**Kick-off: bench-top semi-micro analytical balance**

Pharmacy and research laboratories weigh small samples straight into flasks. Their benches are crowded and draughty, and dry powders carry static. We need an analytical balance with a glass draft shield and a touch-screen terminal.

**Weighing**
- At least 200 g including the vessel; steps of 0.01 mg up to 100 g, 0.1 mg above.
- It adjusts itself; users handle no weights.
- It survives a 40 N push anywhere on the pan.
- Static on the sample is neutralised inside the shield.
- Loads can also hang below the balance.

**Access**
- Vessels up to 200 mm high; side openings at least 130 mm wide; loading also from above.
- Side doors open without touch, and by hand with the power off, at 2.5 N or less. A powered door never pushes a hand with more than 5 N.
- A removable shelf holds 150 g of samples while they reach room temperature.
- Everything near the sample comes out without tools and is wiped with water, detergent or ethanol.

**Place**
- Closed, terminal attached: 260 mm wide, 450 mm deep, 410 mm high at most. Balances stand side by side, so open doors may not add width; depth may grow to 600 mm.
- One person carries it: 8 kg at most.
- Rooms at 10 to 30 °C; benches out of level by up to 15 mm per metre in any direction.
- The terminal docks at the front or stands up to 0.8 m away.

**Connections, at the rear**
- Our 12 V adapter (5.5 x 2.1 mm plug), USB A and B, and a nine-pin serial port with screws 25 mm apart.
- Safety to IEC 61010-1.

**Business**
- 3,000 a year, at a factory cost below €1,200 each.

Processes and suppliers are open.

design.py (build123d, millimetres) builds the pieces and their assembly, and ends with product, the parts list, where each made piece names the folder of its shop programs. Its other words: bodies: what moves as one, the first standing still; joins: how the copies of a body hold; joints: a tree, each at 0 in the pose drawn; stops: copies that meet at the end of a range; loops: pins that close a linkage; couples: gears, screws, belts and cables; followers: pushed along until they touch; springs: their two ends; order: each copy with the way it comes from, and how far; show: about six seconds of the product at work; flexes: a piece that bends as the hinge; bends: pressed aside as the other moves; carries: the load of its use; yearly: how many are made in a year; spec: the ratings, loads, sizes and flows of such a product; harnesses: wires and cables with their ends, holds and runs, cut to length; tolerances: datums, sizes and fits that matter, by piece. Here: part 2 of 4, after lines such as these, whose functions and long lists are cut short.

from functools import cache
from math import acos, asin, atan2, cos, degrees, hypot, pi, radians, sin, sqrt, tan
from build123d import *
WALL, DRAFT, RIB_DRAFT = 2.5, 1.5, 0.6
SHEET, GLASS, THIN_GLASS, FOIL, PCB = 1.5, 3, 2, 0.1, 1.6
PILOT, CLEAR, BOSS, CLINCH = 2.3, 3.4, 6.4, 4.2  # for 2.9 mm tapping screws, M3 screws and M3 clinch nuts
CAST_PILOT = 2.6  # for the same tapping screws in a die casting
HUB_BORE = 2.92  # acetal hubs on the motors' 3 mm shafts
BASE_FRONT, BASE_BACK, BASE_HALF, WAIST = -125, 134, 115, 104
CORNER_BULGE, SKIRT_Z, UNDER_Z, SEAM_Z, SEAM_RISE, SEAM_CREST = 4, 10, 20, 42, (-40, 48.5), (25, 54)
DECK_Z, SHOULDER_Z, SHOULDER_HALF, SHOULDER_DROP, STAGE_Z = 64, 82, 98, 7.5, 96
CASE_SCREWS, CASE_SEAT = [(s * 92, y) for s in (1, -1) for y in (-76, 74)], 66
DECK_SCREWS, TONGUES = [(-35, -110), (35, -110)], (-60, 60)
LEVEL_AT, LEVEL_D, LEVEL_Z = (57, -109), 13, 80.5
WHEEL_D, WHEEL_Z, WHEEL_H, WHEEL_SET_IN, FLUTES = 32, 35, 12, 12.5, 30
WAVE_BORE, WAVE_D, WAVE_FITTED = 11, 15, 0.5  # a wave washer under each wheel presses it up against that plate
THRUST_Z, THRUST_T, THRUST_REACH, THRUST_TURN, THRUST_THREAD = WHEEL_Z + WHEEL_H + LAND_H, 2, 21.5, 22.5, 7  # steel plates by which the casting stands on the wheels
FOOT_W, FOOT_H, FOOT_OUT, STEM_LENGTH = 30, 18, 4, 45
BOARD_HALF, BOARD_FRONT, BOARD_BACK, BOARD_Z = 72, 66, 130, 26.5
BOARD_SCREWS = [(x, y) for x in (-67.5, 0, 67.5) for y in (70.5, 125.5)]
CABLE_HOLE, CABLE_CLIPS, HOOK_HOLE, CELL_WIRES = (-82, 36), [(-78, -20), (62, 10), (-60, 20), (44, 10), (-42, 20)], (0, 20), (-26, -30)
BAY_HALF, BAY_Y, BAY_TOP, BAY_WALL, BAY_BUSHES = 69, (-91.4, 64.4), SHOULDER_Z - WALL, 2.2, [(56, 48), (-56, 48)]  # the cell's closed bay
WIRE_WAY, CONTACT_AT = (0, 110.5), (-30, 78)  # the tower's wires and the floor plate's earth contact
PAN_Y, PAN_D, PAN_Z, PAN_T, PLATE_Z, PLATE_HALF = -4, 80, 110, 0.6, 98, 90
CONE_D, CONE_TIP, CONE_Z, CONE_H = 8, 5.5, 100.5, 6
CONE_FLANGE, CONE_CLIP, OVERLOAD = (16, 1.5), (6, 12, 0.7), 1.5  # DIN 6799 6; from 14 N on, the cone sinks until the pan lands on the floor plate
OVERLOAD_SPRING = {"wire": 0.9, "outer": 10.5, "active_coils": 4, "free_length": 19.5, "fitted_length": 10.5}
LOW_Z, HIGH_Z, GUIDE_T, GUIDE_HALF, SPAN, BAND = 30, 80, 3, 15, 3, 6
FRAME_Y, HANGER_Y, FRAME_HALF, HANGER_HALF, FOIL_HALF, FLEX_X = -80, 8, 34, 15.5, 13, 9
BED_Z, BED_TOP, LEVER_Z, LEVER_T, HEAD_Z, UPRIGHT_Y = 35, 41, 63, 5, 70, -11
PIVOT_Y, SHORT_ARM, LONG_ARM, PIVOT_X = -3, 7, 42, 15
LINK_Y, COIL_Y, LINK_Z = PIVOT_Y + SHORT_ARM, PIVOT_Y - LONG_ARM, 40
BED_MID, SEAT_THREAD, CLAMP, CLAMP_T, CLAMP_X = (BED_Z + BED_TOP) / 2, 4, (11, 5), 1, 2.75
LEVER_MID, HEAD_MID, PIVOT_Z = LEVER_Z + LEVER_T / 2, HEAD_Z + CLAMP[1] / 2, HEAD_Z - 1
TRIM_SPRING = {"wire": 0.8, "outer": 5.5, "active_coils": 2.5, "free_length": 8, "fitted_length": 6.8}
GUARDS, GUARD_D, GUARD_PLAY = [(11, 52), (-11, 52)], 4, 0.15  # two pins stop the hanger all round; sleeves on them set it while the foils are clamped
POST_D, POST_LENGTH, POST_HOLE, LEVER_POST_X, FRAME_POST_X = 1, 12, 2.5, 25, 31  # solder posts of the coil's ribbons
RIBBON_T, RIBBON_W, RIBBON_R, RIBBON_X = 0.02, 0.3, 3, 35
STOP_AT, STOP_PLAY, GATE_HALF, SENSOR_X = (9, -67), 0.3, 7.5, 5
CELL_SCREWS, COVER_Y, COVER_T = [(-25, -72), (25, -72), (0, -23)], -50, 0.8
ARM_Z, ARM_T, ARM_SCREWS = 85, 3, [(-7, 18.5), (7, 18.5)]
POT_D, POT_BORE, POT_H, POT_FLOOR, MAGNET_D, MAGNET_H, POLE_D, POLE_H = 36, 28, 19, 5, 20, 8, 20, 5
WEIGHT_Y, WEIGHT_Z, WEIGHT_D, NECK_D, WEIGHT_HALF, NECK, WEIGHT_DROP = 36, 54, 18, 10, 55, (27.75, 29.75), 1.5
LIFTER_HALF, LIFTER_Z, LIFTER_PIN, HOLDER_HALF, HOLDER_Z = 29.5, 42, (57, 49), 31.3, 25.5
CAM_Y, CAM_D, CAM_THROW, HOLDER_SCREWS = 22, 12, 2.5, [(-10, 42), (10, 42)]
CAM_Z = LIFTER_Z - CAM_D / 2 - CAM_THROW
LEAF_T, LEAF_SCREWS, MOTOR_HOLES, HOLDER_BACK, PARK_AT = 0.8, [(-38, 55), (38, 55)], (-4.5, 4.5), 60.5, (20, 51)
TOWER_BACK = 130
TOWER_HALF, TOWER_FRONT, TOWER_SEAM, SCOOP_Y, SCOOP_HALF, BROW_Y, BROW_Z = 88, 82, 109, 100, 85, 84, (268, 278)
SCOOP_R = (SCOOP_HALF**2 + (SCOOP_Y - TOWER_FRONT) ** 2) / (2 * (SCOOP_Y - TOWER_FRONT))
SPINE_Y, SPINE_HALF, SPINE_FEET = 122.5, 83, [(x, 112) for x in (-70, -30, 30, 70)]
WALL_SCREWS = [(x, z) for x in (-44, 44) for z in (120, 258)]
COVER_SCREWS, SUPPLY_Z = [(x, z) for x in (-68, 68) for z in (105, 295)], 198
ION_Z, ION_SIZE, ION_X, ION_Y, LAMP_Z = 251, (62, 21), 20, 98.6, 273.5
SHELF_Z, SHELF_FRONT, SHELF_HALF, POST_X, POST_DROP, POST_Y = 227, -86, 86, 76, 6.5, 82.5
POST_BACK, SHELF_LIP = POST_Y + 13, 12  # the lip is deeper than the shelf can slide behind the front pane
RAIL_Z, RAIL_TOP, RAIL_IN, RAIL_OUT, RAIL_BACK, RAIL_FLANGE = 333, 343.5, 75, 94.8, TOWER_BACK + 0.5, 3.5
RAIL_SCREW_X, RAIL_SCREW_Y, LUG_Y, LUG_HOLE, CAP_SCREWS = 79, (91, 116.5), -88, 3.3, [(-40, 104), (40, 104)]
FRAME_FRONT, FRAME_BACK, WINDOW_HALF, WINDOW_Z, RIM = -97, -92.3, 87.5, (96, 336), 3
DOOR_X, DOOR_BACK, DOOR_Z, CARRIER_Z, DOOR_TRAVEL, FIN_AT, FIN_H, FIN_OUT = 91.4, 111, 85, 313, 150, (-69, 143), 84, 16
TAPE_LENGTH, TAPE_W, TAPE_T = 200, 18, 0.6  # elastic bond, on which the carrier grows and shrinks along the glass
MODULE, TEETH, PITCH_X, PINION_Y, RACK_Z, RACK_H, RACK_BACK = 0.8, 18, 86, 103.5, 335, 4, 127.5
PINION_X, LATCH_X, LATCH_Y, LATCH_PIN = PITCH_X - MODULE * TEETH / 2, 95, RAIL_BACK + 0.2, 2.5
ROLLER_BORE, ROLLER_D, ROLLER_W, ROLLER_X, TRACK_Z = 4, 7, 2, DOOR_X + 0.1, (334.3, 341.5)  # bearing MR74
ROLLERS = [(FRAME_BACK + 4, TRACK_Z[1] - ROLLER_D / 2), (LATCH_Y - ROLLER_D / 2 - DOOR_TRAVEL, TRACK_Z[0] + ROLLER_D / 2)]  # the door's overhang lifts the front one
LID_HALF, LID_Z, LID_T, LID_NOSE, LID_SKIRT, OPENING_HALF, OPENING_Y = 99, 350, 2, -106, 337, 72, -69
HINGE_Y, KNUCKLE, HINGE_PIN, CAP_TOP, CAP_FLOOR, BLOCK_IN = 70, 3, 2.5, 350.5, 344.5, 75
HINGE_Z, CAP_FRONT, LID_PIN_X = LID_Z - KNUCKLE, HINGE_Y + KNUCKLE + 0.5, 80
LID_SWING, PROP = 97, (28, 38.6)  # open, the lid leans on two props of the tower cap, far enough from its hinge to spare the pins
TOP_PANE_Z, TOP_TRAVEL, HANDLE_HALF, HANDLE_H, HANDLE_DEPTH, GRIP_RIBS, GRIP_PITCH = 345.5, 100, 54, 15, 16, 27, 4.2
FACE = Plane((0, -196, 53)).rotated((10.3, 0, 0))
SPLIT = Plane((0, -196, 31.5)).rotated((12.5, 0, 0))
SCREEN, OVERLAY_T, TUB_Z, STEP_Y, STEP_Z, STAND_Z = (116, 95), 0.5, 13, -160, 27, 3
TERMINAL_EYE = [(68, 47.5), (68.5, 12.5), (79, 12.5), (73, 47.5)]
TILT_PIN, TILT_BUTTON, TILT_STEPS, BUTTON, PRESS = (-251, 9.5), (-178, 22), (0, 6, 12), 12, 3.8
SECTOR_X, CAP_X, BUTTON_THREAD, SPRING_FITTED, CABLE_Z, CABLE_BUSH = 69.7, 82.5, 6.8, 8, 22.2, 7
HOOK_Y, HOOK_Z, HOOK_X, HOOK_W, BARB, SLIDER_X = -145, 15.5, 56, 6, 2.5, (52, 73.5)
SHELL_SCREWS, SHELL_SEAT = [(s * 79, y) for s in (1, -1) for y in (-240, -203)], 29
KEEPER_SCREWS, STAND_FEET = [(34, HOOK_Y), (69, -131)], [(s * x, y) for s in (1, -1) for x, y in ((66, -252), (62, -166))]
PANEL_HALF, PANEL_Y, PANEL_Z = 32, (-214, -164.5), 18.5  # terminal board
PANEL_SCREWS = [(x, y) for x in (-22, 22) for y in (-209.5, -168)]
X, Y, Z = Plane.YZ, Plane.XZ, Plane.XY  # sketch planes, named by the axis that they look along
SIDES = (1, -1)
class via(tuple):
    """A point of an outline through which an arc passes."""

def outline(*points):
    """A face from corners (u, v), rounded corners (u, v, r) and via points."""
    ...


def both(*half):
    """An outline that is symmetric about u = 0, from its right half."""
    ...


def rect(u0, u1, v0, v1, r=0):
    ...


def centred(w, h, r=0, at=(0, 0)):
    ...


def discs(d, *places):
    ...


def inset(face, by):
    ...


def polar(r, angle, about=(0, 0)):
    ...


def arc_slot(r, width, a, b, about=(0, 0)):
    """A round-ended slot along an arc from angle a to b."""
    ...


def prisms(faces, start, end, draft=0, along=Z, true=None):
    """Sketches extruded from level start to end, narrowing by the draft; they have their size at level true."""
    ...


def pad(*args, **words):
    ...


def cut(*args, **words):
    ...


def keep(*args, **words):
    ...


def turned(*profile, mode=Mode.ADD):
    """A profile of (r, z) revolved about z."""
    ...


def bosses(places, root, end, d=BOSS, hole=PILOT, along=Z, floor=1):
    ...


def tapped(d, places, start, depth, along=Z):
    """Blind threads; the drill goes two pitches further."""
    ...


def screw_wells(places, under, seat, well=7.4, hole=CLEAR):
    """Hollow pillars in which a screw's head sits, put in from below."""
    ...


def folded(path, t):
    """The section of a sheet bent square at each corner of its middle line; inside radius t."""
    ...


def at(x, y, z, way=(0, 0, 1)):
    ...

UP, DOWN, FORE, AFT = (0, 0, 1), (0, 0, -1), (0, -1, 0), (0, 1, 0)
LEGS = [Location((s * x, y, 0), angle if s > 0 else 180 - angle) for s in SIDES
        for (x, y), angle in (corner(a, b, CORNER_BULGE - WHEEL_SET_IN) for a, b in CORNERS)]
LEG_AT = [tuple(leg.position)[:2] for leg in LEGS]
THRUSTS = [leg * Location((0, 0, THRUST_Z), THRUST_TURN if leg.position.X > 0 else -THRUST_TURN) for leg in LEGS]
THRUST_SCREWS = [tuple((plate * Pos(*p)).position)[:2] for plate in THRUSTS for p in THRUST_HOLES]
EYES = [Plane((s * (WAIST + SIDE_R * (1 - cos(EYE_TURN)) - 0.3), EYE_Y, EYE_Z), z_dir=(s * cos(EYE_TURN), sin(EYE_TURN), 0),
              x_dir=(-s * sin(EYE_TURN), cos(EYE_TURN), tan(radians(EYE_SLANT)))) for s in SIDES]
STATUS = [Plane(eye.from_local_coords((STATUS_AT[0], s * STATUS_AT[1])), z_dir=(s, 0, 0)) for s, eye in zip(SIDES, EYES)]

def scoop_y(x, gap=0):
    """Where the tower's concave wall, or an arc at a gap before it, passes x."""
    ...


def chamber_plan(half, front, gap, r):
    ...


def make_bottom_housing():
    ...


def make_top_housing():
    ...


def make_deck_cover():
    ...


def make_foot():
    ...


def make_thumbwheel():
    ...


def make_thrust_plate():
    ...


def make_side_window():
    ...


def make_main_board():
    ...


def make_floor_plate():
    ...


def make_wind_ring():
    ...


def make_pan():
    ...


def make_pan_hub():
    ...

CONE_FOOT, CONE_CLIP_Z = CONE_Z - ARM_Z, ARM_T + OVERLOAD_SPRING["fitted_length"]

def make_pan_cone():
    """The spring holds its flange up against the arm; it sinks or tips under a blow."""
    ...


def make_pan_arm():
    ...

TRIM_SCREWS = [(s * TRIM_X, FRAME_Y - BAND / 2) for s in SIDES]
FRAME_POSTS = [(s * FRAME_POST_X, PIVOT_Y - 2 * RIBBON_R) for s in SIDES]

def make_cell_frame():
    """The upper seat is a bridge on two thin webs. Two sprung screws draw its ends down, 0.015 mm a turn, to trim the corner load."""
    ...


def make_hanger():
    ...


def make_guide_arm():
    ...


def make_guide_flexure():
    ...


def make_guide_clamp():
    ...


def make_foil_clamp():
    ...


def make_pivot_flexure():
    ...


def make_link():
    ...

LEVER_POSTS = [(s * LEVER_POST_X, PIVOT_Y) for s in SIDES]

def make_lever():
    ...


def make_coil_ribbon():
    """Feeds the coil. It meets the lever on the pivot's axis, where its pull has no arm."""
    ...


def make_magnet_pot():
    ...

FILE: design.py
def d_shaft(d=3):
    """Section of a 3 mm gearmotor shaft with its flat."""
    x = d / 2 - 0.5
    y = sqrt(d * d / 4 - x * x)
    return outline((x, y), via((-d / 2, 0)), (x, -y))


def make_cam():
    with BuildPart() as p:
        pad(discs(CAM_D, (0, CAM_THROW)), 0, 3)
        pad(discs(6), 3, 5.5)
        cut(d_shaft(HUB_BORE), 0, 5.5)
        cut(discs(3, (0, 5.2)), 0, 3)
    return p.part


def make_weight():
    """Its vee grooves centre it in the lifter and come clear when it is set down."""
    r, n, (a, b), end = WEIGHT_D / 2, NECK_D / 2, NECK, WEIGHT_HALF
    half = [(r, a - r + n), (n, a, 1), (n, b, 1), (r, b + r - n), (r, end - 1), (r - 1, end), (0, end)]
    with BuildPart() as p:
        turned(*half, *((x, -z, *rest) for x, z, *rest in half[::-1]))
    return p.part


def make_leaf_spring():
    with BuildPart() as p:
        pad(both((7, WEIGHT_Y - 4, 2), (7, 50, 2), (43, 50, 2), (43, 60, 2)), 0, LEAF_T)
        cut(discs(CLEAR, *LEAF_SCREWS), 0, LEAF_T)
    return p.part


# ---------------------------------------------------------------- tower

WALL_TOP = CAP_FLOOR - LID_T - 0.2


@cache
def tower(w=0):
    """The tower wall's outside, or with w its room."""
    brow_r = SCOOP_HALF**2 / (2 * (BROW_Y - TOWER_FRONT))
    slope = inset(outline((40, 0), (130, 0), (130, BROW_Z[0] - 30 * 0.625), (40, BROW_Z[0] + 60 * 0.625)), -w)
    with BuildPart() as scoop:
        pad(discs(2 * (SCOOP_R + w), (0, SCOOP_Y - SCOOP_R)), 60, 320)
        keep(slope, -120, 120, along=X)
    with BuildPart() as p:
        face = both((TOWER_HALF - w, 70), (TOWER_HALF - w, 360)) if w else both((TOWER_HALF, SHOULDER_Z), (TOWER_HALF, RAIL_Z - 0.2), (RAIL_IN - 0.5, RAIL_Z - 0.2), (RAIL_IN - 0.5, WALL_TOP))
        pad(face, TOWER_SEAM + w, TOWER_FRONT + w, RIB_DRAFT, Y, true=TOWER_SEAM)
        add(scoop.part, mode=Mode.SUBTRACT)
        cut(discs(2 * (brow_r + w), (0, BROW_Y - brow_r)), 260, 370)
        cut(inset(centred(*ION_SIZE, 5, (0, ION_Z)), -0.2 - w), 90, ION_Y + WALL + w, 1, Y, true=ION_Y + WALL)
    return p.part


def make_tower_wall():
    posts = [(s * POST_X, SHELF_Z - POST_DROP) for s in SIDES]
    lip = outline((-66, scoop_y(66, SHELF_LIP)), via((0, SCOOP_Y - SHELF_LIP)), (66, scoop_y(66, SHELF_LIP)), (66, scoop_y(66, -1)), via((0, SCOOP_Y + 1)), (-66, scoop_y(66, -1)))
    ledge = prisms(rect(-70, 70, SHELF_Z + GLASS + 0.1, SHELF_Z + GLASS + 2.3), SCOOP_Y + 2, 70, RIB_DRAFT, Y)[0]
    with BuildPart() as p:
        add(tower())
        add(tower(WALL), mode=Mode.SUBTRACT)
        add(prisms(lip, SHELF_Z, ION_Z)[0] & ledge)  # holds the shelf's rear edge down
        pad([rect(s * (SHELF_HALF + 0.3), s * (TOWER_HALF - 0.3), SHELF_Z - 2, SHELF_Z + GLASS + 2) for s in SIDES], TOWER_FRONT + 1, TOWER_FRONT - 10, RIB_DRAFT, Y)  # cheeks beside the shelf
        pad([rect(s * (TOWER_HALF - 2.2), s * (TOWER_HALF - 0.6), RAIL_Z - 1, RAIL_Z) for s in SIDES], TOWER_SEAM, TOWER_FRONT + 0.5, along=Y)  # seats of the rails
        bosses(WALL_SCREWS, scoop_y(44) + 1.7, SPINE_Y, along=Y, floor=1.5)
        pad(discs(11, *posts), POST_Y + 4, POST_Y, 1, Y)
        pad(discs(11, *posts) + [centred(1.8, 50, at=place) for place in posts], POST_Y + 4, POST_BACK, 1, Y)  # ribbed bosses
        cut(discs(4.5, *posts), 80, POST_BACK, along=Y)
        pad([rect(s * (TOWER_HALF - 1), s * (DOOR_X - 1), DOOR_Z, CARRIER_Z - 1) for s in SIDES], TOWER_SEAM, TOWER_SEAM - 2, along=Y)  # draught strips behind the doors
        cut(centred(54, 15, 4, (0, ION_Z)), 95, 106, along=Y)
        cut(centred(9, 3, 1.4, (0, LAMP_Z)), 80, 104, 0, Y)
    return p.part


@cache
def back_shell(w=0):
    with BuildPart() as p:
        pad(rect(w - TOWER_HALF, TOWER_HALF - w, SHOULDER_Z - 4 * w, RAIL_Z - 0.2 + 4 * w), TOWER_SEAM - w, TOWER_BACK - 0.5 - w, RIB_DRAFT, Y, true=TOWER_SEAM)
        fillet(p.edges().group_by(Axis.Y)[-1].sort_by(SortBy.LENGTH)[-2:], 5 - w)
    return p.part


def make_rear_cover():
    with BuildPart() as p:
        add(back_shell())
        add(back_shell(WALL), mode=Mode.SUBTRACT)
        bosses(COVER_SCREWS, TOWER_BACK - 2, SPINE_Y + SHEET, 8, CLEAR, Y, -3)
    return p.part


SPINE_PATH = [(87.3, RAIL_Z - SHEET / 2), (SPINE_Y + SHEET / 2, RAIL_Z - SHEET / 2), (SPINE_Y + SHEET / 2, SHOULDER_Z + SHEET / 2), (103.5, SHOULDER_Z + SHEET / 2)]
RAIL_SCREWS = [(s * RAIL_SCREW_X, y) for s in SIDES for y in RAIL_SCREW_Y]
SUPPLY_SCREWS = [(s * 20, SUPPLY_Z) for s in SIDES]


def make_spine():
    with BuildPart() as p:
        pad(folded(SPINE_PATH, SHEET), -SPINE_HALF, SPINE_HALF, along=X)
        cut(discs(CLEAR, *RAIL_SCREWS, *CAP_SCREWS) + discs(4.2, *((s * PINION_X, PINION_Y) for s in SIDES)), RAIL_Z - SHEET, RAIL_Z)
        cut(discs(1.8, *((s * PINION_X, PINION_Y + y) for s in SIDES for y in MOTOR_HOLES)), RAIL_Z - SHEET, RAIL_Z)
        cut(discs(CLINCH, *SPINE_FEET) + [both((17, 100), (17, 117.5, 3))], SHOULDER_Z, SHOULDER_Z + SHEET)
        cut(discs(CLEAR, *WALL_SCREWS, *SUPPLY_SCREWS) + discs(CLINCH, *COVER_SCREWS) + [rect(-34, 34, 118, 170, 8), rect(-34, 34, 225, 310, 8)], SPINE_Y, SPINE_Y + SHEET, along=Y)
    return p.part


@cache
def cap(w=0):
    with BuildPart() as p:
        pad(inset(rect(0.5 - LID_HALF, LID_HALF - 0.5, CAP_FRONT, TOWER_BACK + 0.5), w), RAIL_Z - w, CAP_TOP - w, RIB_DRAFT, true=CAP_TOP)
        cut(rect(-BLOCK_IN - w, BLOCK_IN + w, 60, 140), 360, CAP_FLOOR - w, 1, true=CAP_FLOOR)
    return p.part


def knuckle(to):
    """Side view of a hinge lug that runs from its round end to y = to."""
    s = 1 if to > HINGE_Y else -1
    return outline((to, HINGE_Z - KNUCKLE), (HINGE_Y, HINGE_Z - KNUCKLE), via((HINGE_Y - s * KNUCKLE, HINGE_Z)), (HINGE_Y, LID_Z), (to, LID_Z))


def open_lid(reach):
    """Side view of a point on the open lid's top face, at a reach from the hinge."""
    return polar(reach, 180 - LID_SWING, polar(KNUCKLE, 90 - LID_SWING, (HINGE_Y, HINGE_Z)))


def cap_casting():
    with BuildPart() as p:
        add(cap())
        add(cap(LID_T), mode=Mode.SUBTRACT)
        cut(rect(-110, 110, 60, 127.8), RAIL_Z - 1, LID_SKIRT, RIB_DRAFT)
        cut(rect(-96, 96, 60, 80), RAIL_Z, CAP_FLOOR - LID_T, RIB_DRAFT)
        for s in SIDES:  # ways for the rails and the door carriers
            cut([centred(14, 10, at=(s * 88.8, y)) for y in (CAP_FRONT, TOWER_BACK)], RAIL_Z - 1, RAIL_TOP + 0.3, RIB_DRAFT)
            cut(centred(32, 10, at=(s * 90.4, TOWER_BACK)), RAIL_Z - 1, LID_SKIRT, RIB_DRAFT)
            pad(centred(5, 2.5, at=(s * (LATCH_X - 0.3), TOWER_BACK - 1.8)), CAP_TOP - 1, RAIL_TOP + 0.5, 2)  # seat of the latch's pin
            pad(knuckle(CAP_FRONT + 1), s * (BLOCK_IN + 0.5), s * 88, along=X)
            pad([centred(1.5, 20, at=(s * x, CAP_FRONT + 11)) for x in (79.5, 83.3, 87.2)], CAP_TOP - 1, HINGE_Z - KNUCKLE, RIB_DRAFT)  # ribs behind the lug
        top = open_lid(PROP[1])
        prop = prisms(outline((CAP_FRONT + 1.5, CAP_TOP - 1), open_lid(PROP[0]), (*top, 3), (85, top[1], 3), (94, CAP_TOP - 1)), -90, 90, along=X)[0]
        add([fin & prop for fin in prisms([centred(3.5, 40, at=(s * 83.3, 90)) for s in SIDES], CAP_TOP - 1, CAP_TOP + 40, RIB_DRAFT)])  # props of the open lid, over the middle ribs
        bosses(CAP_SCREWS, CAP_FLOOR - LID_T, RAIL_Z, hole=CAST_PILOT, floor=0)
    return p.part


def make_tower_cap():
    with BuildPart() as p:
        add(cap_casting())
        for s in SIDES:
            cut(discs(LATCH_PIN, (s * LATCH_X, HINGE_Z)), TOWER_BACK - 4, TOWER_BACK + 1, along=Y)
            cut(discs(HINGE_PIN, (HINGE_Y, HINGE_Z)), s * (LID_PIN_X - 1), s * 90, along=X)
    return p.part


def make_ionizer_plate():
    ports = [(s * ION_X, 0) for s in SIDES]
    with BuildPart() as p:
        pad(centred(*ION_SIZE, 5), 0, WALL, along=Y)
        pad(discs(9, *ports), 0, -2, 3, Y)
        pad(discs(9, *ports) + discs(13.2), WALL, 9, 1, Y)
        cut(discs(6, *ports), -2, 6, 1, Y)
        cut(discs(10.1), 9, WALL, RIB_DRAFT, Y, true=WALL)
        cut(discs(1.5, *ports) + discs(2.4, (0, 0), *(polar(3.6, a) for a in range(0, 360, 60))), -1, 9, along=Y)
    return p.part


NEEDLE_PROFILE = [(0.05, 8), (0.72, 5), (0.72, 0), (1.5, 0), (1.5, -3)]


def make_needle():
    with BuildPart() as p:
        turned((0, 8), *NEEDLE_PROFILE, (0, -3))
    return p.part


def shelf_plan():
    return chamber_plan(SHELF_HALF, SHELF_FRONT, 1, 2)


def make_shelf():
    with BuildPart() as p:
        pad(shelf_plan(), 0, GLASS)
    return p.part


POST_PROFILE = [(5.5, 20), (8, 17.5), (8, 0)]


def make_shelf_post():
    with BuildPart() as p:
        turned((0, 20), *POST_PROFILE, (0, 0))
        tapped(4, [(0, 0)], 0, 9)
        cut(rect(-9, 9, POST_DROP, 9), 0, 20)
    return p.part


# ---------------------------------------------------------------- doors, front and lid

def rail_section():
    """A channel for the rack and the rollers, and a flange for the screws."""
    z, top, (track, roof), wall = RAIL_Z, RAIL_TOP, TRACK_Z, RAIL_OUT - 1
    return [(RAIL_IN, z), (88.6, z), (88.6, track), (84.7, track), (84.7, roof), (wall, roof), (wall, track), (91.6, track), (91.6, z), (RAIL_OUT, z),
            (RAIL_OUT, top), (82.7, top), (82.7, z + RAIL_FLANGE), (RAIL_IN, z + RAIL_FLANGE)]


RAIL_FRONT, NOTCH_HALF, NOTCH_X = FRAME_BACK + 0.3, 9, 90


def make_right_rail():
    with BuildPart() as p:
        pad(outline(*rail_section()), RAIL_FRONT, RAIL_BACK, along=Y)
        cut(rect(60, NOTCH_X, PINION_Y - NOTCH_HALF, PINION_Y + NOTCH_HALF), RAIL_Z, RAIL_TOP)  # for the pinion
        cut(discs(3, *RAIL_SCREWS[:2], (RAIL_SCREW_X, LUG_Y)), RAIL_Z, RAIL_Z + RAIL_FLANGE)
    return p.part


def make_left_rail():
    return make_right_rail().mirror(Plane.YZ)


def tape_seat():
    return rect(FRAME_BACK - 30, DOOR_BACK, CARRIER_Z - 30, CARRIER_Z + TAPE_W + 0.5)


def make_right_carrier():
    pitch, lean, root, web = pi * MODULE, tan(radians(20)), PITCH_X + 1.25 * MODULE, DOOR_X - WALL
    thick = lambda x: pitch / 4 - 0.05 + (x - PITCH_X) * lean
    teeth = [(x, PINION_Y + (k + 0.5) * pitch + s * thick(x)) for k in range(-64, 4) for s, x in ((-1, root), (-1, PITCH_X - MODULE), (1, PITCH_X - MODULE), (1, root))]
    with BuildPart() as rack:
        pad(rect(FRAME_BACK, RACK_BACK, RACK_Z, RACK_Z + RACK_H), DOOR_X, PITCH_X - MODULE, RIB_DRAFT, X)
        keep(outline((web, FRAME_BACK), (web, RACK_BACK), (root, RACK_BACK), *teeth[::-1], (root, FRAME_BACK)), RACK_Z, RACK_Z + RACK_H)
    with BuildPart() as p:
        pad(outline((FRAME_BACK, CARRIER_Z), (DOOR_BACK + 1.8, CARRIER_Z), (DOOR_BACK + 1.8, 331), (RACK_BACK, 331), (RACK_BACK, RACK_Z + RACK_H), (ROLLERS[1][0] + 6, RACK_Z + RACK_H),
                    (ROLLERS[1][0] + 4, TRACK_Z[1] - 0.6), (FRAME_BACK, TRACK_Z[1] - 0.6)), DOOR_X, web, RIB_DRAFT, X)
        cut(tape_seat(), DOOR_X, DOOR_X - TAPE_T, along=X)
        pad(rect(DOOR_BACK, DOOR_BACK + 1.8, CARRIER_Z, CARRIER_Z + 5), DOOR_X, DOOR_X + GLASS, RIB_DRAFT, X)  # lug at the pane's rear edge
        pad(discs(ROLLER_BORE + 0.8, *ROLLERS), DOOR_X, ROLLER_X, along=X)  # axles
        pad(discs(ROLLER_BORE - 0.04, *ROLLERS), ROLLER_X, ROLLER_X + ROLLER_W, along=X)
        add(rack.part)
    return p.part


def make_left_carrier():
    return make_right_carrier().mirror(Plane.YZ)


def make_door_latch():
    """Hangs behind the rail and stops the rear roller; swung aside, it lets the door roll out."""
    drop = HINGE_Z - RAIL_Z
    with BuildPart() as p:
        pad(both(via((0, 3)), (3, 0), (3, -drop, 1.5)), 0, SHEET)
        cut(discs(LATCH_PIN + 0.25), 0, SHEET)
    return p.part


def make_pinion():
    r = MODULE * TEETH / 2
    base, involute = r * cos(radians(20)), lambda a: degrees(tan(a) - a)
    half = lambda q: degrees((pi * MODULE / 4 - 0.05) / r) + involute(radians(20)) - involute(acos(min(base / q, 1)))
    points = []
    for a in range(0, 360, 360 // TEETH):
        for s in (-1, 1):
            foot, low, mid, tip = (polar(q, a + s * half(q)) for q in (r - 1.25 * MODULE, base, r + 0.2, r + MODULE))
            points += [foot, low, via(mid), tip][::-s]
    with BuildPart() as p:
        pad(outline(*points), 0, 4)
        pad(discs(6.5), 4, 5.5)
        cut(d_shaft(HUB_BORE), 0, 5.5)
    return p.part


SIDE_PANE = (FRAME_BACK + 0.8, DOOR_BACK, DOOR_Z, RAIL_Z - 1.7, 2)
PANE_HALF = SHOULDER_HALF - RIM - 0.5
FRONT_PANE = (-PANE_HALF, PANE_HALF, SHOULDER_Z + RIM + 0.5, LID_Z - LID_T - RIM - 0.5, 2)
TOP_PANE = (0.5 - BLOCK_IN, BLOCK_IN - 0.5, OPENING_Y - 4, HINGE_Y + 2, 2)
CATCH, CATCH_GAP = (10, 3, 3), 0.8  # two magnets keep the top door shut while the lid is up
CATCH_Y = (TOP_PANE[2] + CATCH[1] / 2, TOP_PANE[2] - CATCH_GAP - CATCH[1] / 2)


def make_side_pane():
    with BuildPart() as p:
        pad(rect(*SIDE_PANE), 0, GLASS)
    return p.part


def make_front_pane():
    with BuildPart() as p:
        pad(rect(*FRONT_PANE), 0, THIN_GLASS)
    return p.part


def make_top_pane():
    with BuildPart() as p:
        pad(rect(*TOP_PANE), 0, THIN_GLASS)
    return p.part


def make_fin_handle():
    """Built on the pane's face: y up the door, z out from it."""
    with BuildPart() as p:
        pad(both((2.1, 1, 1.5), (2.1, FIN_H - 1, 1.5)), 0, FIN_OUT + 1, 2)
        keep(outline((0, 0), (FIN_H, 0), (FIN_H, 1.2), via((FIN_H / 2, FIN_OUT - 3.8)), (0, FIN_OUT, 3)), -5, 5, along=X)
        pad(both((4.8, 0, 3.5), via((4.3, FIN_H / 2)), (2.2, FIN_H, 1.8)), 0, 1.5)
    return p.part


def make_front_frame():
    """With the lid up it lifts off, pane and all."""
    top, rebate = LID_Z - LID_T, FRAME_FRONT + THIN_GLASS + 0.2
    with BuildPart() as p:
        pad(rect(-SHOULDER_HALF, SHOULDER_HALF, SHOULDER_Z, top), rebate, FRAME_BACK, along=Y)
        pad(rect(-SHOULDER_HALF, SHOULDER_HALF, SHOULDER_Z, top), rebate, FRAME_FRONT, along=Y)
        fillet(p.edges().group_by(Axis.Y)[0].filter_by(Axis.Z), 2)
        cut(inset(rect(*FRONT_PANE), -0.5), FRAME_FRONT, rebate, along=Y)
        cut(rect(-WINDOW_HALF, WINDOW_HALF, *WINDOW_Z, 1), FRAME_FRONT, FRAME_BACK, along=Y)
        for s in SIDES:
            pad(rect(s * (SHOULDER_HALF - RIM), s * SHOULDER_HALF, SHOULDER_Z, LID_SKIRT - 0.5), FRAME_BACK, -86, 1, Y)
            cut(outline((s * (SHOULDER_HALF - RIM - 0.2), -90.5), (s * (SHOULDER_HALF - 0.9), -86), (s * DOOR_X, -86)), SHOULDER_Z, LID_SKIRT)  # lead-in for the door
            pad(rect(s * 75.7, s * 82.3, RAIL_Z + RAIL_FLANGE + 0.2, RAIL_TOP), FRAME_BACK, LUG_Y + 3.3, RIB_DRAFT, Y)  # lugs that drop over the rails' screws
        cut(discs(LUG_HOLE, *((s * RAIL_SCREW_X, LUG_Y) for s in SIDES)), RAIL_Z, RAIL_TOP + 1)
        pad([centred(16, 12, 2, (x, SHOULDER_Z)) for x in TONGUES], rebate, FRAME_BACK, along=Y)
    return p.part


def hinge_slots():
    """Open below: the lid lifts off its pins, also when it is raised against the open top door"""
    r = HINGE_PIN / 2 + 0.05
    slot = outline((HINGE_Y - r - 0.15, HINGE_Z - 4), (HINGE_Y + r + 0.15, HINGE_Z - 4), (HINGE_Y + r, HINGE_Z), via((HINGE_Y, HINGE_Z + r)), (HINGE_Y - r, HINGE_Z))
    return [solid for s in SIDES for solid in prisms(slot, s * 88, s * 96.5, along=X)]


def make_lid():
    under, nose = LID_Z - LID_T, lambda x: LID_NOSE + 6 * (x / LID_HALF) ** 2
    stop = OPENING_Y + HANDLE_DEPTH + TOP_TRAVEL
    with BuildPart() as p:
        pad(outline((-LID_HALF, nose(LID_HALF), 3), via((0, LID_NOSE)), (LID_HALF, nose(LID_HALF), 3), (LID_HALF, HINGE_Y), (-LID_HALF, HINGE_Y)), under, LID_Z)
        cut(both((OPENING_HALF, OPENING_Y), (OPENING_HALF, stop), (OPENING_HALF - 3, stop), (OPENING_HALF - 3, stop + 5), (OPENING_HALF, stop + 8),
                 (OPENING_HALF, HINGE_Y - 4.5), (88.3, HINGE_Y - 4.5), (88.3, 80)), under, LID_Z)
        for s in SIDES:
            pad(rect(s * 96.5, s * LID_HALF, FRAME_BACK + 0.3, HINGE_Y + KNUCKLE), HINGE_Z, LID_SKIRT, RIB_DRAFT)
            pad(rect(s * 96.5, s * LID_HALF, FRAME_BACK + 0.3, HINGE_Y), HINGE_Z, under)
            pad(knuckle(HINGE_Y - KNUCKLE), s * 88.3, s * LID_HALF, along=X)
            pad(rect(s * 88.3, s * 97, HINGE_Y - 40, HINGE_Y - 1), under, TOP_PANE_Z - 0.5)  # pads that take the props' force
            pad(rect(s * 78.5, s * 88.3, HINGE_Y - 40, HINGE_Y - 4.5), under, TOP_PANE_Z - 0.5)
        add(hinge_slots(), mode=Mode.SUBTRACT)
        pad(centred(*CATCH[:2], at=(0, CATCH_Y[1])), under, TOP_PANE_Z)  # seat of the top door's magnet
        web = prisms(both((97, under), (97, RAIL_TOP + 0.8), (80, RAIL_TOP + 0.8), (70, under - 8)), -90, -70, along=Y)[0]
        add([rib & web for rib in prisms([centred(200, 2, at=(0, y)) for y in (CATCH_Y[1] - 2.5, -83.5)], under, under - 8, 2)])  # cross ribs
        ribs = [(k - (GRIP_RIBS - 1) / 2) * GRIP_PITCH for k in range(GRIP_RIBS)]
        for x in ribs:
            pad(rect(x - 1.4, x + 1.4, nose(x) + 0.3, FRAME_FRONT - 0.5, 1), under, under - 5 + 2.5 * (x / ribs[0]) ** 4, 6)
        rim = prisms(both((ribs[-1] + 7, under), (ribs[-1] + 2, under - 4), via((0, under - 6.5))), LID_NOSE, FRAME_FRONT, along=Y)[0]
        add(rim & prisms(centred(200, 2, at=(0, FRAME_FRONT - 1.3)), under, under - 7, 2)[0])  # smooth rim behind the grip's ribs
    return p.part


GUIDE_SECTION = [(-4.3, 0), (3, 0), (3, 4), (0, 4), (0, 1.5), (-4.3, 1.5)]
GUIDE_RUN = (OPENING_Y - 4, HINGE_Y - 5)


def make_pane_guide():
    half = (GUIDE_RUN[1] - GUIDE_RUN[0]) / 2
    with BuildPart() as p:
        pad(outline(*GUIDE_SECTION), -half, half, along=Y)
    return p.part


@cache
def arch(w=0):
    with BuildPart() as p:
        pad(inset(outline((-HANDLE_HALF - 12, -6), (HANDLE_HALF + 12, -6), via((0, HANDLE_H))), w), -1, HANDLE_DEPTH + 1, along=Y)
        keep(inset(outline((-1.5, -6), (HANDLE_DEPTH, -6), (HANDLE_DEPTH - 1, HANDLE_H + 4), (11, HANDLE_H + 4), via((3, 7))), w), -80, 80, along=X)
        keep(rect(-80, 80, -5, 25), -w, 30)
    return p.part


def make_top_handle():
    with BuildPart() as p:
        add(arch())
        pad(rect(0.4 - OPENING_HALF, OPENING_HALF - 0.4, 0, HANDLE_DEPTH, 1), 0, 1.8)
        add(arch(1.8), mode=Mode.SUBTRACT)
    return p.part


# ---------------------------------------------------------------- terminal

def terminal_plan(w=0):
    return inset(both(via((0, -267.5)), (98, -257.5), via((93, -198)), (79, -137), via((0, -132))), w)


def on_face(points):
    """Plan view of points of the sloping face."""
    return [tuple(FACE.from_local_coords(p))[:2] for p in points]


def overlay_plan():
    return both(via((0, -65)), (89, -56.5), via((85.5, 0)), (74, 56), via((0, 60.5)))


def terminal_eye(s=1):
    return [(s * u, v) for u, v in TERMINAL_EYE]


@cache
def console(w=0):
    with BuildPart() as p:
        pad(terminal_plan(w), 10, 75, DRAFT, true=30)
        cut(centred(300, 300), -w, 60, along=FACE)
    return p.part


def make_terminal_top():
    u, v = SCREEN[0] / 2 + 0.5, SCREEN[1] / 2 + 0.8
    with BuildPart() as p:
        add(console())
        add(console(WALL), mode=Mode.SUBTRACT)
        cut(centred(300, 300), 0, -60, along=SPLIT)
        cut(inset(overlay_plan(), -0.3), 0.1, -OVERLAY_T, 12, FACE, true=-OVERLAY_T)
        cut(outline(*on_face([(-u, -v), (u, -v), (u, v), (-u, v)])), 30, 70)
        cut([outline(*on_face([(s * 70, 15), (s * 76, 15), (s * 74.5, 28), (s * 70, 28)])) for s in SIDES], 50, 70)
        for x, y in SHELL_SCREWS:
            bosses([(x, y)], FACE.origin.Z + (y - FACE.origin.Y) * -FACE.z_dir.Y / FACE.z_dir.Z - 1.6, SHELL_SEAT, floor=1.5)
    return p.part


@cache
def tray(w=0):
    with BuildPart() as p:
        pad(terminal_plan(0.4 + w), 55, TUB_Z + w, DRAFT, true=30)
        cut(rect(-120, 120, STEP_Y - w, -120), 0, STEP_Z + w, DRAFT, true=STEP_Z)
    return p.part


def make_terminal_bottom():
    y, z = TILT_BUTTON
    rib = SECTOR_X + WALL + 0.3
    with BuildPart() as skirts:
        pad(terminal_plan(0.4), TUB_Z, 6, DRAFT, true=30)
        cut(terminal_plan(3.2), 6, TUB_Z, DRAFT)
        cut([rect(-92, 92, -280, -250), rect(-120, 120, STEP_Y - 2, -120)], 6, TUB_Z, DRAFT)
    with BuildPart() as p:
        add(tray())
        add(tray(WALL), mode=Mode.SUBTRACT)
        cut(centred(300, 300), 0, 60, along=SPLIT)
        add(skirts.part)
        cut(discs(3.2, TILT_PIN) + [centred(BUTTON + 0.5, BUTTON + 0.5, 1.7, TILT_BUTTON)], -100, 100, along=X)
        for s in SIDES:  # lock pin's bearing, button's stop and the sector's slot
            pad(rect(s * rib, s * (CAP_X - SPRING_FITTED), y - 6, y + 6), TUB_Z + WALL, z + 5, RIB_DRAFT, true=z)
            pad(rect(s * (CAP_X - PRESS - 2), s * (CAP_X - PRESS), y - 6, y + 6), TUB_Z + WALL, z - 3.6)
            cut(rect(s * (SECTOR_X - 0.8), s * (rib - 0.1), y - 13, y + 10), TUB_Z, TUB_Z + WALL)
        cut(discs(3.3, TILT_BUTTON), -78, 78, along=X)
        cut([centred(2, 16, 0.9, (PANEL_HALF + x, -196)) for x in (3, 7, 11)], TUB_Z, TUB_Z + WALL)  # for the beep
        screw_wells(SHELL_SCREWS, TUB_Z, SHELL_SEAT, 6.6)
        bosses(PANEL_SCREWS, TUB_Z + WALL, PANEL_Z, 5, 1.7, floor=-WALL)
        cut(discs(CABLE_BUSH, (0, CABLE_Z)), STEP_Y + 2, STEP_Y - 5, along=Y)  # for the cable's bush
    return p.part


TILT_R = hypot(TILT_BUTTON[0] - TILT_PIN[0], TILT_BUTTON[1] - TILT_PIN[1])
TILT_0 = degrees(atan2(TILT_BUTTON[1] - TILT_PIN[1], TILT_BUTTON[0] - TILT_PIN[0]))
TILT_MOST = round(TILT_STEPS[-1] + degrees(1.4 / TILT_R), 1)
KEEPER_Z, STAND_BACK = HOOK_Z + 4.5, BASE_FRONT - 0.5


def sector_holes():
    return [arc_slot(TILT_R, 3.4, TILT_0, TILT_0 + TILT_STEPS[-1], TILT_PIN)] + discs(5.8, *(polar(TILT_R, TILT_0 + a, TILT_PIN) for a in TILT_STEPS))

def make_stand():
    floor, y, (x0, x1) = STAND_Z + WALL, TILT_BUTTON[0], SLIDER_X
    plan = both(via((0, -263)), (93, -254), via((89.5, -208)), (81.5, STEP_Y - 2), (x1 + WALL, STEP_Y), (x1 + WALL, STAND_BACK))
    with BuildPart() as p:
        pad(plan, STAND_Z, TILT_PIN[1], DRAFT)
        cut(inset(plan, WALL), TILT_PIN[1], floor, DRAFT, true=floor)
        cut(rect(-16, 16, -135, -120), TILT_PIN[1], floor, DRAFT)
        for s in SIDES:  # hinge lugs, sectors and the channels of the hooks
            pad(outline((TILT_PIN[0] - 3.2, floor), (TILT_PIN[0] + 3.2, floor), (TILT_PIN[0] + 3, TILT_PIN[1]), via((TILT_PIN[0], TILT_PIN[1] + 3)), (TILT_PIN[0] - 3, TILT_PIN[1])), s * 88, s * 92.4, along=X)
            pad(rect(s * SECTOR_X, s * (SECTOR_X + WALL), y - 11, y + 6.5, 1), floor, 43, 0.5, true=TILT_BUTTON[1] - 6)
            pad(rect(s * 32, s * 46, STAND_BACK - 1.4, STAND_BACK + 1.29), STAND_Z, HOOK_Z + 2.5, RIB_DRAFT, true=HOOK_Z + 2.5)
            pad(rect(s * 40, s * 52, STEP_Y - 7, STEP_Y - 5), floor, TUB_Z, 1)
            pad(rect(s * (x0 - SPRING_FITTED - WALL), s * (x1 + WALL - 0.3), HOOK_Y - 8.6, HOOK_Y + 8.6), floor, KEEPER_Z, RIB_DRAFT, true=HOOK_Z)
            cut(rect(s * (x0 - SPRING_FITTED), s * x1, HOOK_Y - 6.3, HOOK_Y + 6.3), KEEPER_Z, floor, RIB_DRAFT, true=HOOK_Z)
            pad([rect(s * (x0 - SPRING_FITTED - 1), s * (x1 + 1), HOOK_Y + e * 4, HOOK_Y + e * 5.5) for e in SIDES], floor, HOOK_Z - 4.2, RIB_DRAFT)
            cut(rect(s * (x1 - 1), s * 80, HOOK_Y - 4.3, HOOK_Y + 4.3), KEEPER_Z, HOOK_Z - 4.2, RIB_DRAFT, true=HOOK_Z)
            cut(rect(s * (HOOK_X - PRESS), s * (HOOK_X + HOOK_W + 0.4), HOOK_Y + 5.8, HOOK_Y + 10), KEEPER_Z, HOOK_Z - 2.3, RIB_DRAFT, true=HOOK_Z)
            bosses([(s * u, v) for u, v in KEEPER_SCREWS], floor, KEEPER_Z, floor=0)
            cut(discs(3, TILT_PIN), s * 85, s * 95, along=X)
        cut(sector_holes(), -80, 80, along=X)
        cut(discs(8, *SHELL_SCREWS), STAND_Z, floor)
    return p.part


def make_keeper():
    with BuildPart() as p:
        pad(rect(29, SLIDER_X[1] + 2, HOOK_Y - 8.5, HOOK_Y + 18, 2), 0, 1)
        cut(discs(CLEAR, *KEEPER_SCREWS), 0, 1)
    return p.part


def make_release_hook():
    """Button, slider and hook in one, about the spring's axis."""
    (x0, x1), catch, a, b = SLIDER_X, BASE_FRONT + 3.9 - HOOK_Y, HOOK_X, HOOK_X + HOOK_W
    body = outline((x0, -6), (x1, -6), (x1, -4), (x1 + 7, -4, 1.5), (x1 + 7, 4, 1.5), (x1, 4), (x1, 6), (x0, 6))
    with BuildPart() as p:
        add(prisms(body, 0, 4.2, RIB_DRAFT) + prisms(body, 0, -4.2, RIB_DRAFT))
        for s in SIDES:
            cut(rect(x0 + 2, x1 + 5, -2.2, 2.2, 1), s * 4.2, s * 1.2, 1)
        pad(outline((a, 5), (b, 5), (b, catch), (b + BARB, catch), (b + BARB, catch + 1), (b - 1.5, catch + 8), (a + 1.5, catch + 8), (a, catch + 4)), -2, 2)
        pad(rect(x0 - 2.5, x0 + 1, -1.5, 1.5), -1.5, 1.5)
    return p.part


def make_tilt_button():
    with BuildPart() as p:
        pad(centred(BUTTON, BUTTON, 1.5), 0, 10, RIB_DRAFT)
        fillet(p.edges().group_by(Axis.Z)[-1], 0.8)
        cut(centred(BUTTON - 2.8, BUTTON - 2.8, 0.8), 0, 8.3, RIB_DRAFT)
        pad(discs(6.2), 8.3, 0, RIB_DRAFT, true=0)
        tapped(3, [(0, 0)], 0, BUTTON_THREAD)
    return p.part


SPRING = {"wire": 0.4, "outer": 5.5, "active_coils": 4, "free_length": 12, "fitted_length": SPRING_FITTED}


def make_spring(outer, wire, fitted_length, **_):
    with BuildPart() as p:
        pad(discs(outer)[0] - discs(outer - 2 * wire)[0], 0, fitted_length)
    return p.part


def make_button_spring():
    return make_spring(**SPRING)


def make_overload_spring():
    return make_spring(**OVERLOAD_SPRING)


def make_trim_spring():
    return make_spring(**TRIM_SPRING)


def make_overlay():
    with BuildPart() as p:
        pad(overlay_plan(), 0, OVERLAY_T)
        cut([centred(*SCREEN)] + [inset(outline(*terminal_eye(s)), -0.1) for s in SIDES], 0, OVERLAY_T)
    return p.part


def make_terminal_window():
    with BuildPart() as p:
        pad(outline(*terminal_eye()), 0, OVERLAY_T)
    return p.part


def make_terminal_board():
    with BuildPart() as p:
        pad(rect(-PANEL_HALF, PANEL_HALF, *PANEL_Y), 0, PCB)
        cut(discs(2.7, *PANEL_SCREWS), 0, PCB)
    return p.part


# ---------------------------------------------------------------- bought parts

PAN_HEADS = {1.6: (3.2, 1.3), 2: (4, 1.6), 2.2: (4.2, 1.8), 2.9: (5.5, 2.4), 3: (5.6, 2.4), 4: (8, 3.1)}


@cache
def make_screw(d, length, head=None):
    """Pan head, or a socket head of the given size; tapping screws are pointed."""
    across, high = head or PAN_HEADS[d]
    tip = (0.1 * d, 0.8 * d) if d in (2.2, 2.9) else (0.38 * d, 0.12 * d)
    crown = [(across / 2, high)] if head else [(across / 2, 0.45 * high), (0.29 * across, high)]
    with BuildPart() as p:
        turned((0, -length), (tip[0], -length), (d / 2, tip[1] - length), (d / 2, 0), (across / 2, 0), *crown, (0, high))
        recess = [outline(*(polar(0.48 * d, a) for a in range(0, 360, 60)))] if head else [centred(d, d / 5), centred(d / 5, d)]
        cut(recess, high, 0.45 * high)
    return p.part


def make_foot_stem():
    with BuildPart() as p:
        pad(outline(*(polar(5 / cos(radians(30)), a) for a in range(0, 360, 60))), 0, 4)
        pad(discs(6), 0, -STEM_LENGTH)
    return p.part


def make_shouldered(*steps, bore=0):
    """A round part from its steps (d, from, to)."""
    with BuildPart() as p:
        for step in steps:
            add(make_round(*step, bore))
    return p.part


@cache
def make_round(d, start, end, bore=0):
    with BuildPart() as p:
        pad(discs(d)[0] - discs(bore)[0] if bore else discs(d), start, end)
    return p.part


STATUS_LED, ION_LED, STATUS_OUT = (5, 5.8, 8.6), (10, 11, 13.5), 1.5


def make_led(d, flange, length):
    """A domed lamp, with its tip at the origin."""
    with BuildPart() as p:
        turned((0, -length), (flange / 2, -length), (flange / 2, d / 5 - length), (d / 2, d / 5 - length), (d / 2, 0, d / 2 - 0.1), (0, 0))
    return p.part


@cache
def make_block(w, h, start, end, r=0):
    with BuildPart() as p:
        pad(centred(w, h, r), start, end)
    return p.part


MOTOR_LENGTH, ENCODER = 24, 6


def make_gearmotor(length=MOTOR_LENGTH):
    with BuildPart() as p:
        pad(centred(12, 10), -9, 0)
        pad(discs(12)[0] & centred(12, 10), -length, -9)
        pad(discs(4), 0, 0.7)
        cut(discs(3.05), 0.7, -6)
        cut(discs(1.6, *((x, 0) for x in MOTOR_HOLES)), 0, -2.5)
    return p.part


def make_motor_shaft():
    with BuildPart() as p:
        pad(discs(3), -6, 2)
        pad(d_shaft(), 2, 10)
    return p.part


def make_position_sensor():
    with BuildPart() as p:
        pad(centred(15, 10), 0, 7.5)
        cut(centred(3.6, 10), 1.2, 7.5)
        cut(discs(2, *((s * SENSOR_X, 0) for s in SIDES)), 0, 5)
    return p.part


def make_ion_supply():
    with BuildPart() as p:
        pad(centred(50, 26, 2), 0, 14)
        cut(discs(3, *((x, 0) for x, _ in SUPPLY_SCREWS)), 0, 6)
    return p.part


DISPLAY_SOCKET = (0, 40, -WALL - 9.6)


def make_display():
    with BuildPart() as p:
        pad(centred(128, 106), -WALL - 7, -WALL)
        pad(centred(SCREEN[0] - 0.4, SCREEN[1] - 0.4), -WALL, -0.1)
        pad(rect(-6, 6, DISPLAY_SOCKET[1], DISPLAY_SOCKET[1] + 7.5), -WALL - 7, DISPLAY_SOCKET[2] - 2.6)  # JST PH socket
    return p.part


def make_bush(d, bore, grip):
    """A snap bush for a hole of d in a wall of grip; without a bore, a blanking plug."""
    r = d / 2
    with BuildPart() as p:
        turned((bore / 2, -1.2), (r + 1.2, -1.2), (r + 1.2, 0), (r, 0), (r, grip), (r + 0.4, grip), (r - 0.3, grip + 1), (bore / 2, grip + 1))
    return p.part


def make_clinch_nut():
    with BuildPart() as p:
        turned((1.5, -0.9), (CLINCH / 2, -0.9), (CLINCH / 2, 0), (3.15, 0), (3.15, 1.5), (1.5, 1.5))
    return p.part


def make_e_clip(groove, outer, t):
    with BuildPart() as p:
        pad(discs(outer), 0, t)
        cut(discs(groove) + [both((0.42 * groove, 0), (0.42 * groove, 0.43 * groove), (0.65 * groove, outer / 2 + 0.2))], 0, t)
    return p.part


def make_cable_clip():
    with BuildPart() as p:
        pad(centred(14, 12, 1), 0, -1.2)
        pad(discs(6.4, (0, -3.5)), -4, 4, along=Y)
        cut(discs(4, (0, -3.5)) + [rect(-1.4, 1.4, -7, -3.5)], -4, 4, along=Y)
    return p.part


def make_rubber_foot():
    with BuildPart() as p:
        turned((0, -3), (4.2, -3), (5, 0), (0, 0))
    return p.part


# ---------------------------------------------------------------- assembly

FLEXURES = [(y, z, way) for z, way in ((LOW_Z, DOWN), (HIGH_Z, UP)) for y in (FRAME_Y + SPAN / 2, HANGER_Y - SPAN / 2)]
GUIDE_CLAMPS = [at(0, y + e * (SPAN + BAND) / 2, z + way[2] * FOIL, way) for y, z, way in FLEXURES for e in (-1, 1)]
FOIL_CLAMPS = [at(s * PIVOT_X, PIVOT_Y + FOIL / 2, z, AFT) for z in (HEAD_MID, LEVER_MID) for s in SIDES] + [at(0, LINK_Y + FOIL / 2, LEVER_MID, AFT), at(0, LINK_Y - FOIL / 2, LINK_Z, FORE)]
FOIL_SCREWS = [bar * Pos(s * x, 0, CLAMP_T) for bars, x in ((GUIDE_CLAMPS, FLEX_X), (FOIL_CLAMPS, CLAMP_X)) for bar in bars for s in SIDES]
POST_BUSHES = [Pos(*p, LEVER_Z) for p in LEVER_POSTS] + [at(*p, HEAD_Z + BAND, DOWN) for p in FRAME_POSTS]
POSTS = [Pos(*p, PIVOT_Z) for p in LEVER_POSTS] + [at(*p, PIVOT_Z + RIBBON_T, DOWN) for p in FRAME_POSTS]
MOTORS = [Location((s * PINION_X, PINION_Y, RAIL_Z - SHEET), 90) for s in SIDES] + [at(HOLDER_HALF, CAM_Y, CAM_Z, (-1, 0, 0))]
CLINCH_NUTS = [at(*p, SHOULDER_Z + SHEET) for p in SPINE_FEET] + [at(x, SPINE_Y, z, FORE) for x, z in COVER_SCREWS]
LOCK_X, POT_TOP, BAY_GRIP = SECTOR_X + WALL + 0.3, BED_TOP + POT_FLOOR, 3.45


def across(s, x, y, z):
    """A place on side s whose z points outward."""
    return Location(Plane((s * x, y, z), x_dir=(0, s, 0), z_dir=(s, 0, 0)))


def copies(place, piece):
    return [p * piece for p in place]


if __name__ == "__main__":
    assembly = Compound(children=[
        make_bottom_housing(),  # Bottom housing-1
        make_top_housing(),  # Top housing-1
        make_deck_cover(),  # Deck cover-1
        *copies(LEGS, make_foot()),  # Foot
        *[Pos(*p, WHEEL_Z) * make_round(WAVE_D, 0, WAVE_FITTED, WAVE_BORE) for p in LEG_AT],  # Wave washer
        *copies([leg * Pos(0, 0, WHEEL_Z) for leg in LEGS], make_thumbwheel()),  # Thumbwheel
        *[Pos(*p, THRUST_Z + FOOT_OUT) * make_foot_stem() for p in LEG_AT],  # Foot stem
        *copies(THRUSTS, make_thrust_plate()),  # Thrust plate
        *[Pos(*p, THRUST_Z + THRUST_T) * make_screw(3, 8) for p in THRUST_SCREWS],  # Thrust screw
        *[at(*p, CASE_SEAT - WALL, DOWN) * make_screw(2.9, 13) for p in CASE_SCREWS],  # Case screw
        *[at(*p, DECK_Z - WALL, DOWN) * make_screw(2.9, 9.5) for p in DECK_SCREWS],  # Deck screw
        Pos(*LEVEL_AT, LEVEL_Z) * make_round(LEVEL_D, -8, 0),  # Bubble level-1
        *copies([eye.location * Pos(0, 0, -1.5) for eye in EYES], make_side_window()),  # Side window
        *[eye.location * make_block(19, 5, -9, -1.5) for eye in EYES],  # Side sensor
        *copies([lamp.location * Pos(0, 0, STATUS_OUT) for lamp in STATUS], make_led(*STATUS_LED)),  # Status light
        Pos(0, 0, BOARD_Z) * make_main_board(),  # Main board-1
        *[Pos(*p, BOARD_Z + PCB) * make_screw(3, 6) for p in BOARD_SCREWS],  # Board screw
        Pos(*HOOK_HOLE, UNDER_Z) * make_bush(14, 0, WALL),  # Blanking plug-1
        Pos(*CABLE_HOLE, UNDER_Z) * make_bush(12, 3.9, WALL),  # Cable bush-1
        Pos(*CELL_WIRES, BED_Z) * make_bush(6, 4, BED_TOP - BED_Z),  # Wire bush-1
        *[at(x, BAY_Y[1] + (BAY_GRIP - BAY_WALL) / 2, z, FORE) * make_bush(6, 4, BAY_GRIP) for x, z in BAY_BUSHES],  # Bay bush
        Pos(*CONTACT_AT, STAGE_Z) * make_shouldered((1.5, 0, -0.5), (3, -0.5, -9), (1, -9, -12)),  # Earth contact-1
        *[Pos(*p, UNDER_Z) * make_cable_clip() for p in CABLE_CLIPS],  # Cable clip
        make_floor_plate(),  # Floor plate-1
        Pos(0, PAN_Y, PLATE_Z) * make_wind_ring(),  # Wind ring-1
        Pos(0, PAN_Y, PAN_Z) * make_pan(),  # Pan-1
        Pos(0, PAN_Y, CONE_Z) * make_pan_hub(),  # Pan hub-1
        Pos(0, PAN_Y, ARM_Z) * make_pan_cone(),  # Pan cone-1
        Pos(0, PAN_Y, ARM_Z + ARM_T) * make_overload_spring(),  # Overload spring-1
        Pos(0, PAN_Y, ARM_Z + CONE_CLIP_Z) * make_e_clip(*CONE_CLIP),  # Cone clip-1
        Pos(0, 0, ARM_Z) * make_pan_arm(),  # Pan arm-1
        *[Pos(*p, ARM_Z + ARM_T) * make_screw(3, 8) for p in ARM_SCREWS],  # Arm screw
        make_cell_frame(),  # Cell frame-1
        *[at(*p, BED_Z - WALL, DOWN) * make_screw(4, 8) for p in CELL_SCREWS],  # Cell screw
        make_hanger(),  # Hanger-1
        *copies([Pos(0, 0, LOW_Z), Pos(0, 0, HIGH_Z - GUIDE_T)], make_guide_arm()),  # Guide arm
        *copies([at(0, *f) for f in FLEXURES], make_guide_flexure()),  # Guide flexure
        Y.offset(-PIVOT_Y - FOIL / 2).location * make_pivot_flexure(),  # Pivot flexure-1
        Y.offset(-LINK_Y - FOIL / 2).location * make_link(),  # Link-1
        *copies(GUIDE_CLAMPS, make_guide_clamp()),  # Guide clamp
        *copies(FOIL_CLAMPS, make_foil_clamp()),  # Foil clamp
        *copies(FOIL_SCREWS, make_screw(2, 4)),  # Flexure screw
        *[Pos(*p, HIGH_Z) * make_trim_spring() for p in TRIM_SCREWS],  # Trim spring
        *[Pos(*p, HIGH_Z + TRIM_SPRING["fitted_length"]) * make_screw(3, 25) for p in TRIM_SCREWS],  # Trim screw
        *[at(x, UPRIGHT_Y - BAND, z, AFT) * make_round(GUARD_D, 0, 30) for x, z in GUARDS],  # Guard pin
        *copies(POST_BUSHES, make_shouldered((3.5, -1, 0), (POST_HOLE + 0.08, 0, LEVER_T), bore=POST_D - 0.06)),  # Post bush
        *copies(POSTS, make_shouldered((POST_HOLE, -0.5, 0), (POST_D, -POST_LENGTH, -0.5))),  # Solder post
        *copies([Pos(0, 0, PIVOT_Z), Location((0, 0, PIVOT_Z + RIBBON_T), (0, 180, 0))], make_coil_ribbon()),  # Coil ribbon
        Pos(0, 0, LEVER_Z) * make_lever(),  # Lever-1
        Pos(0, COIL_Y, BED_TOP) * make_magnet_pot(),  # Magnet pot-1
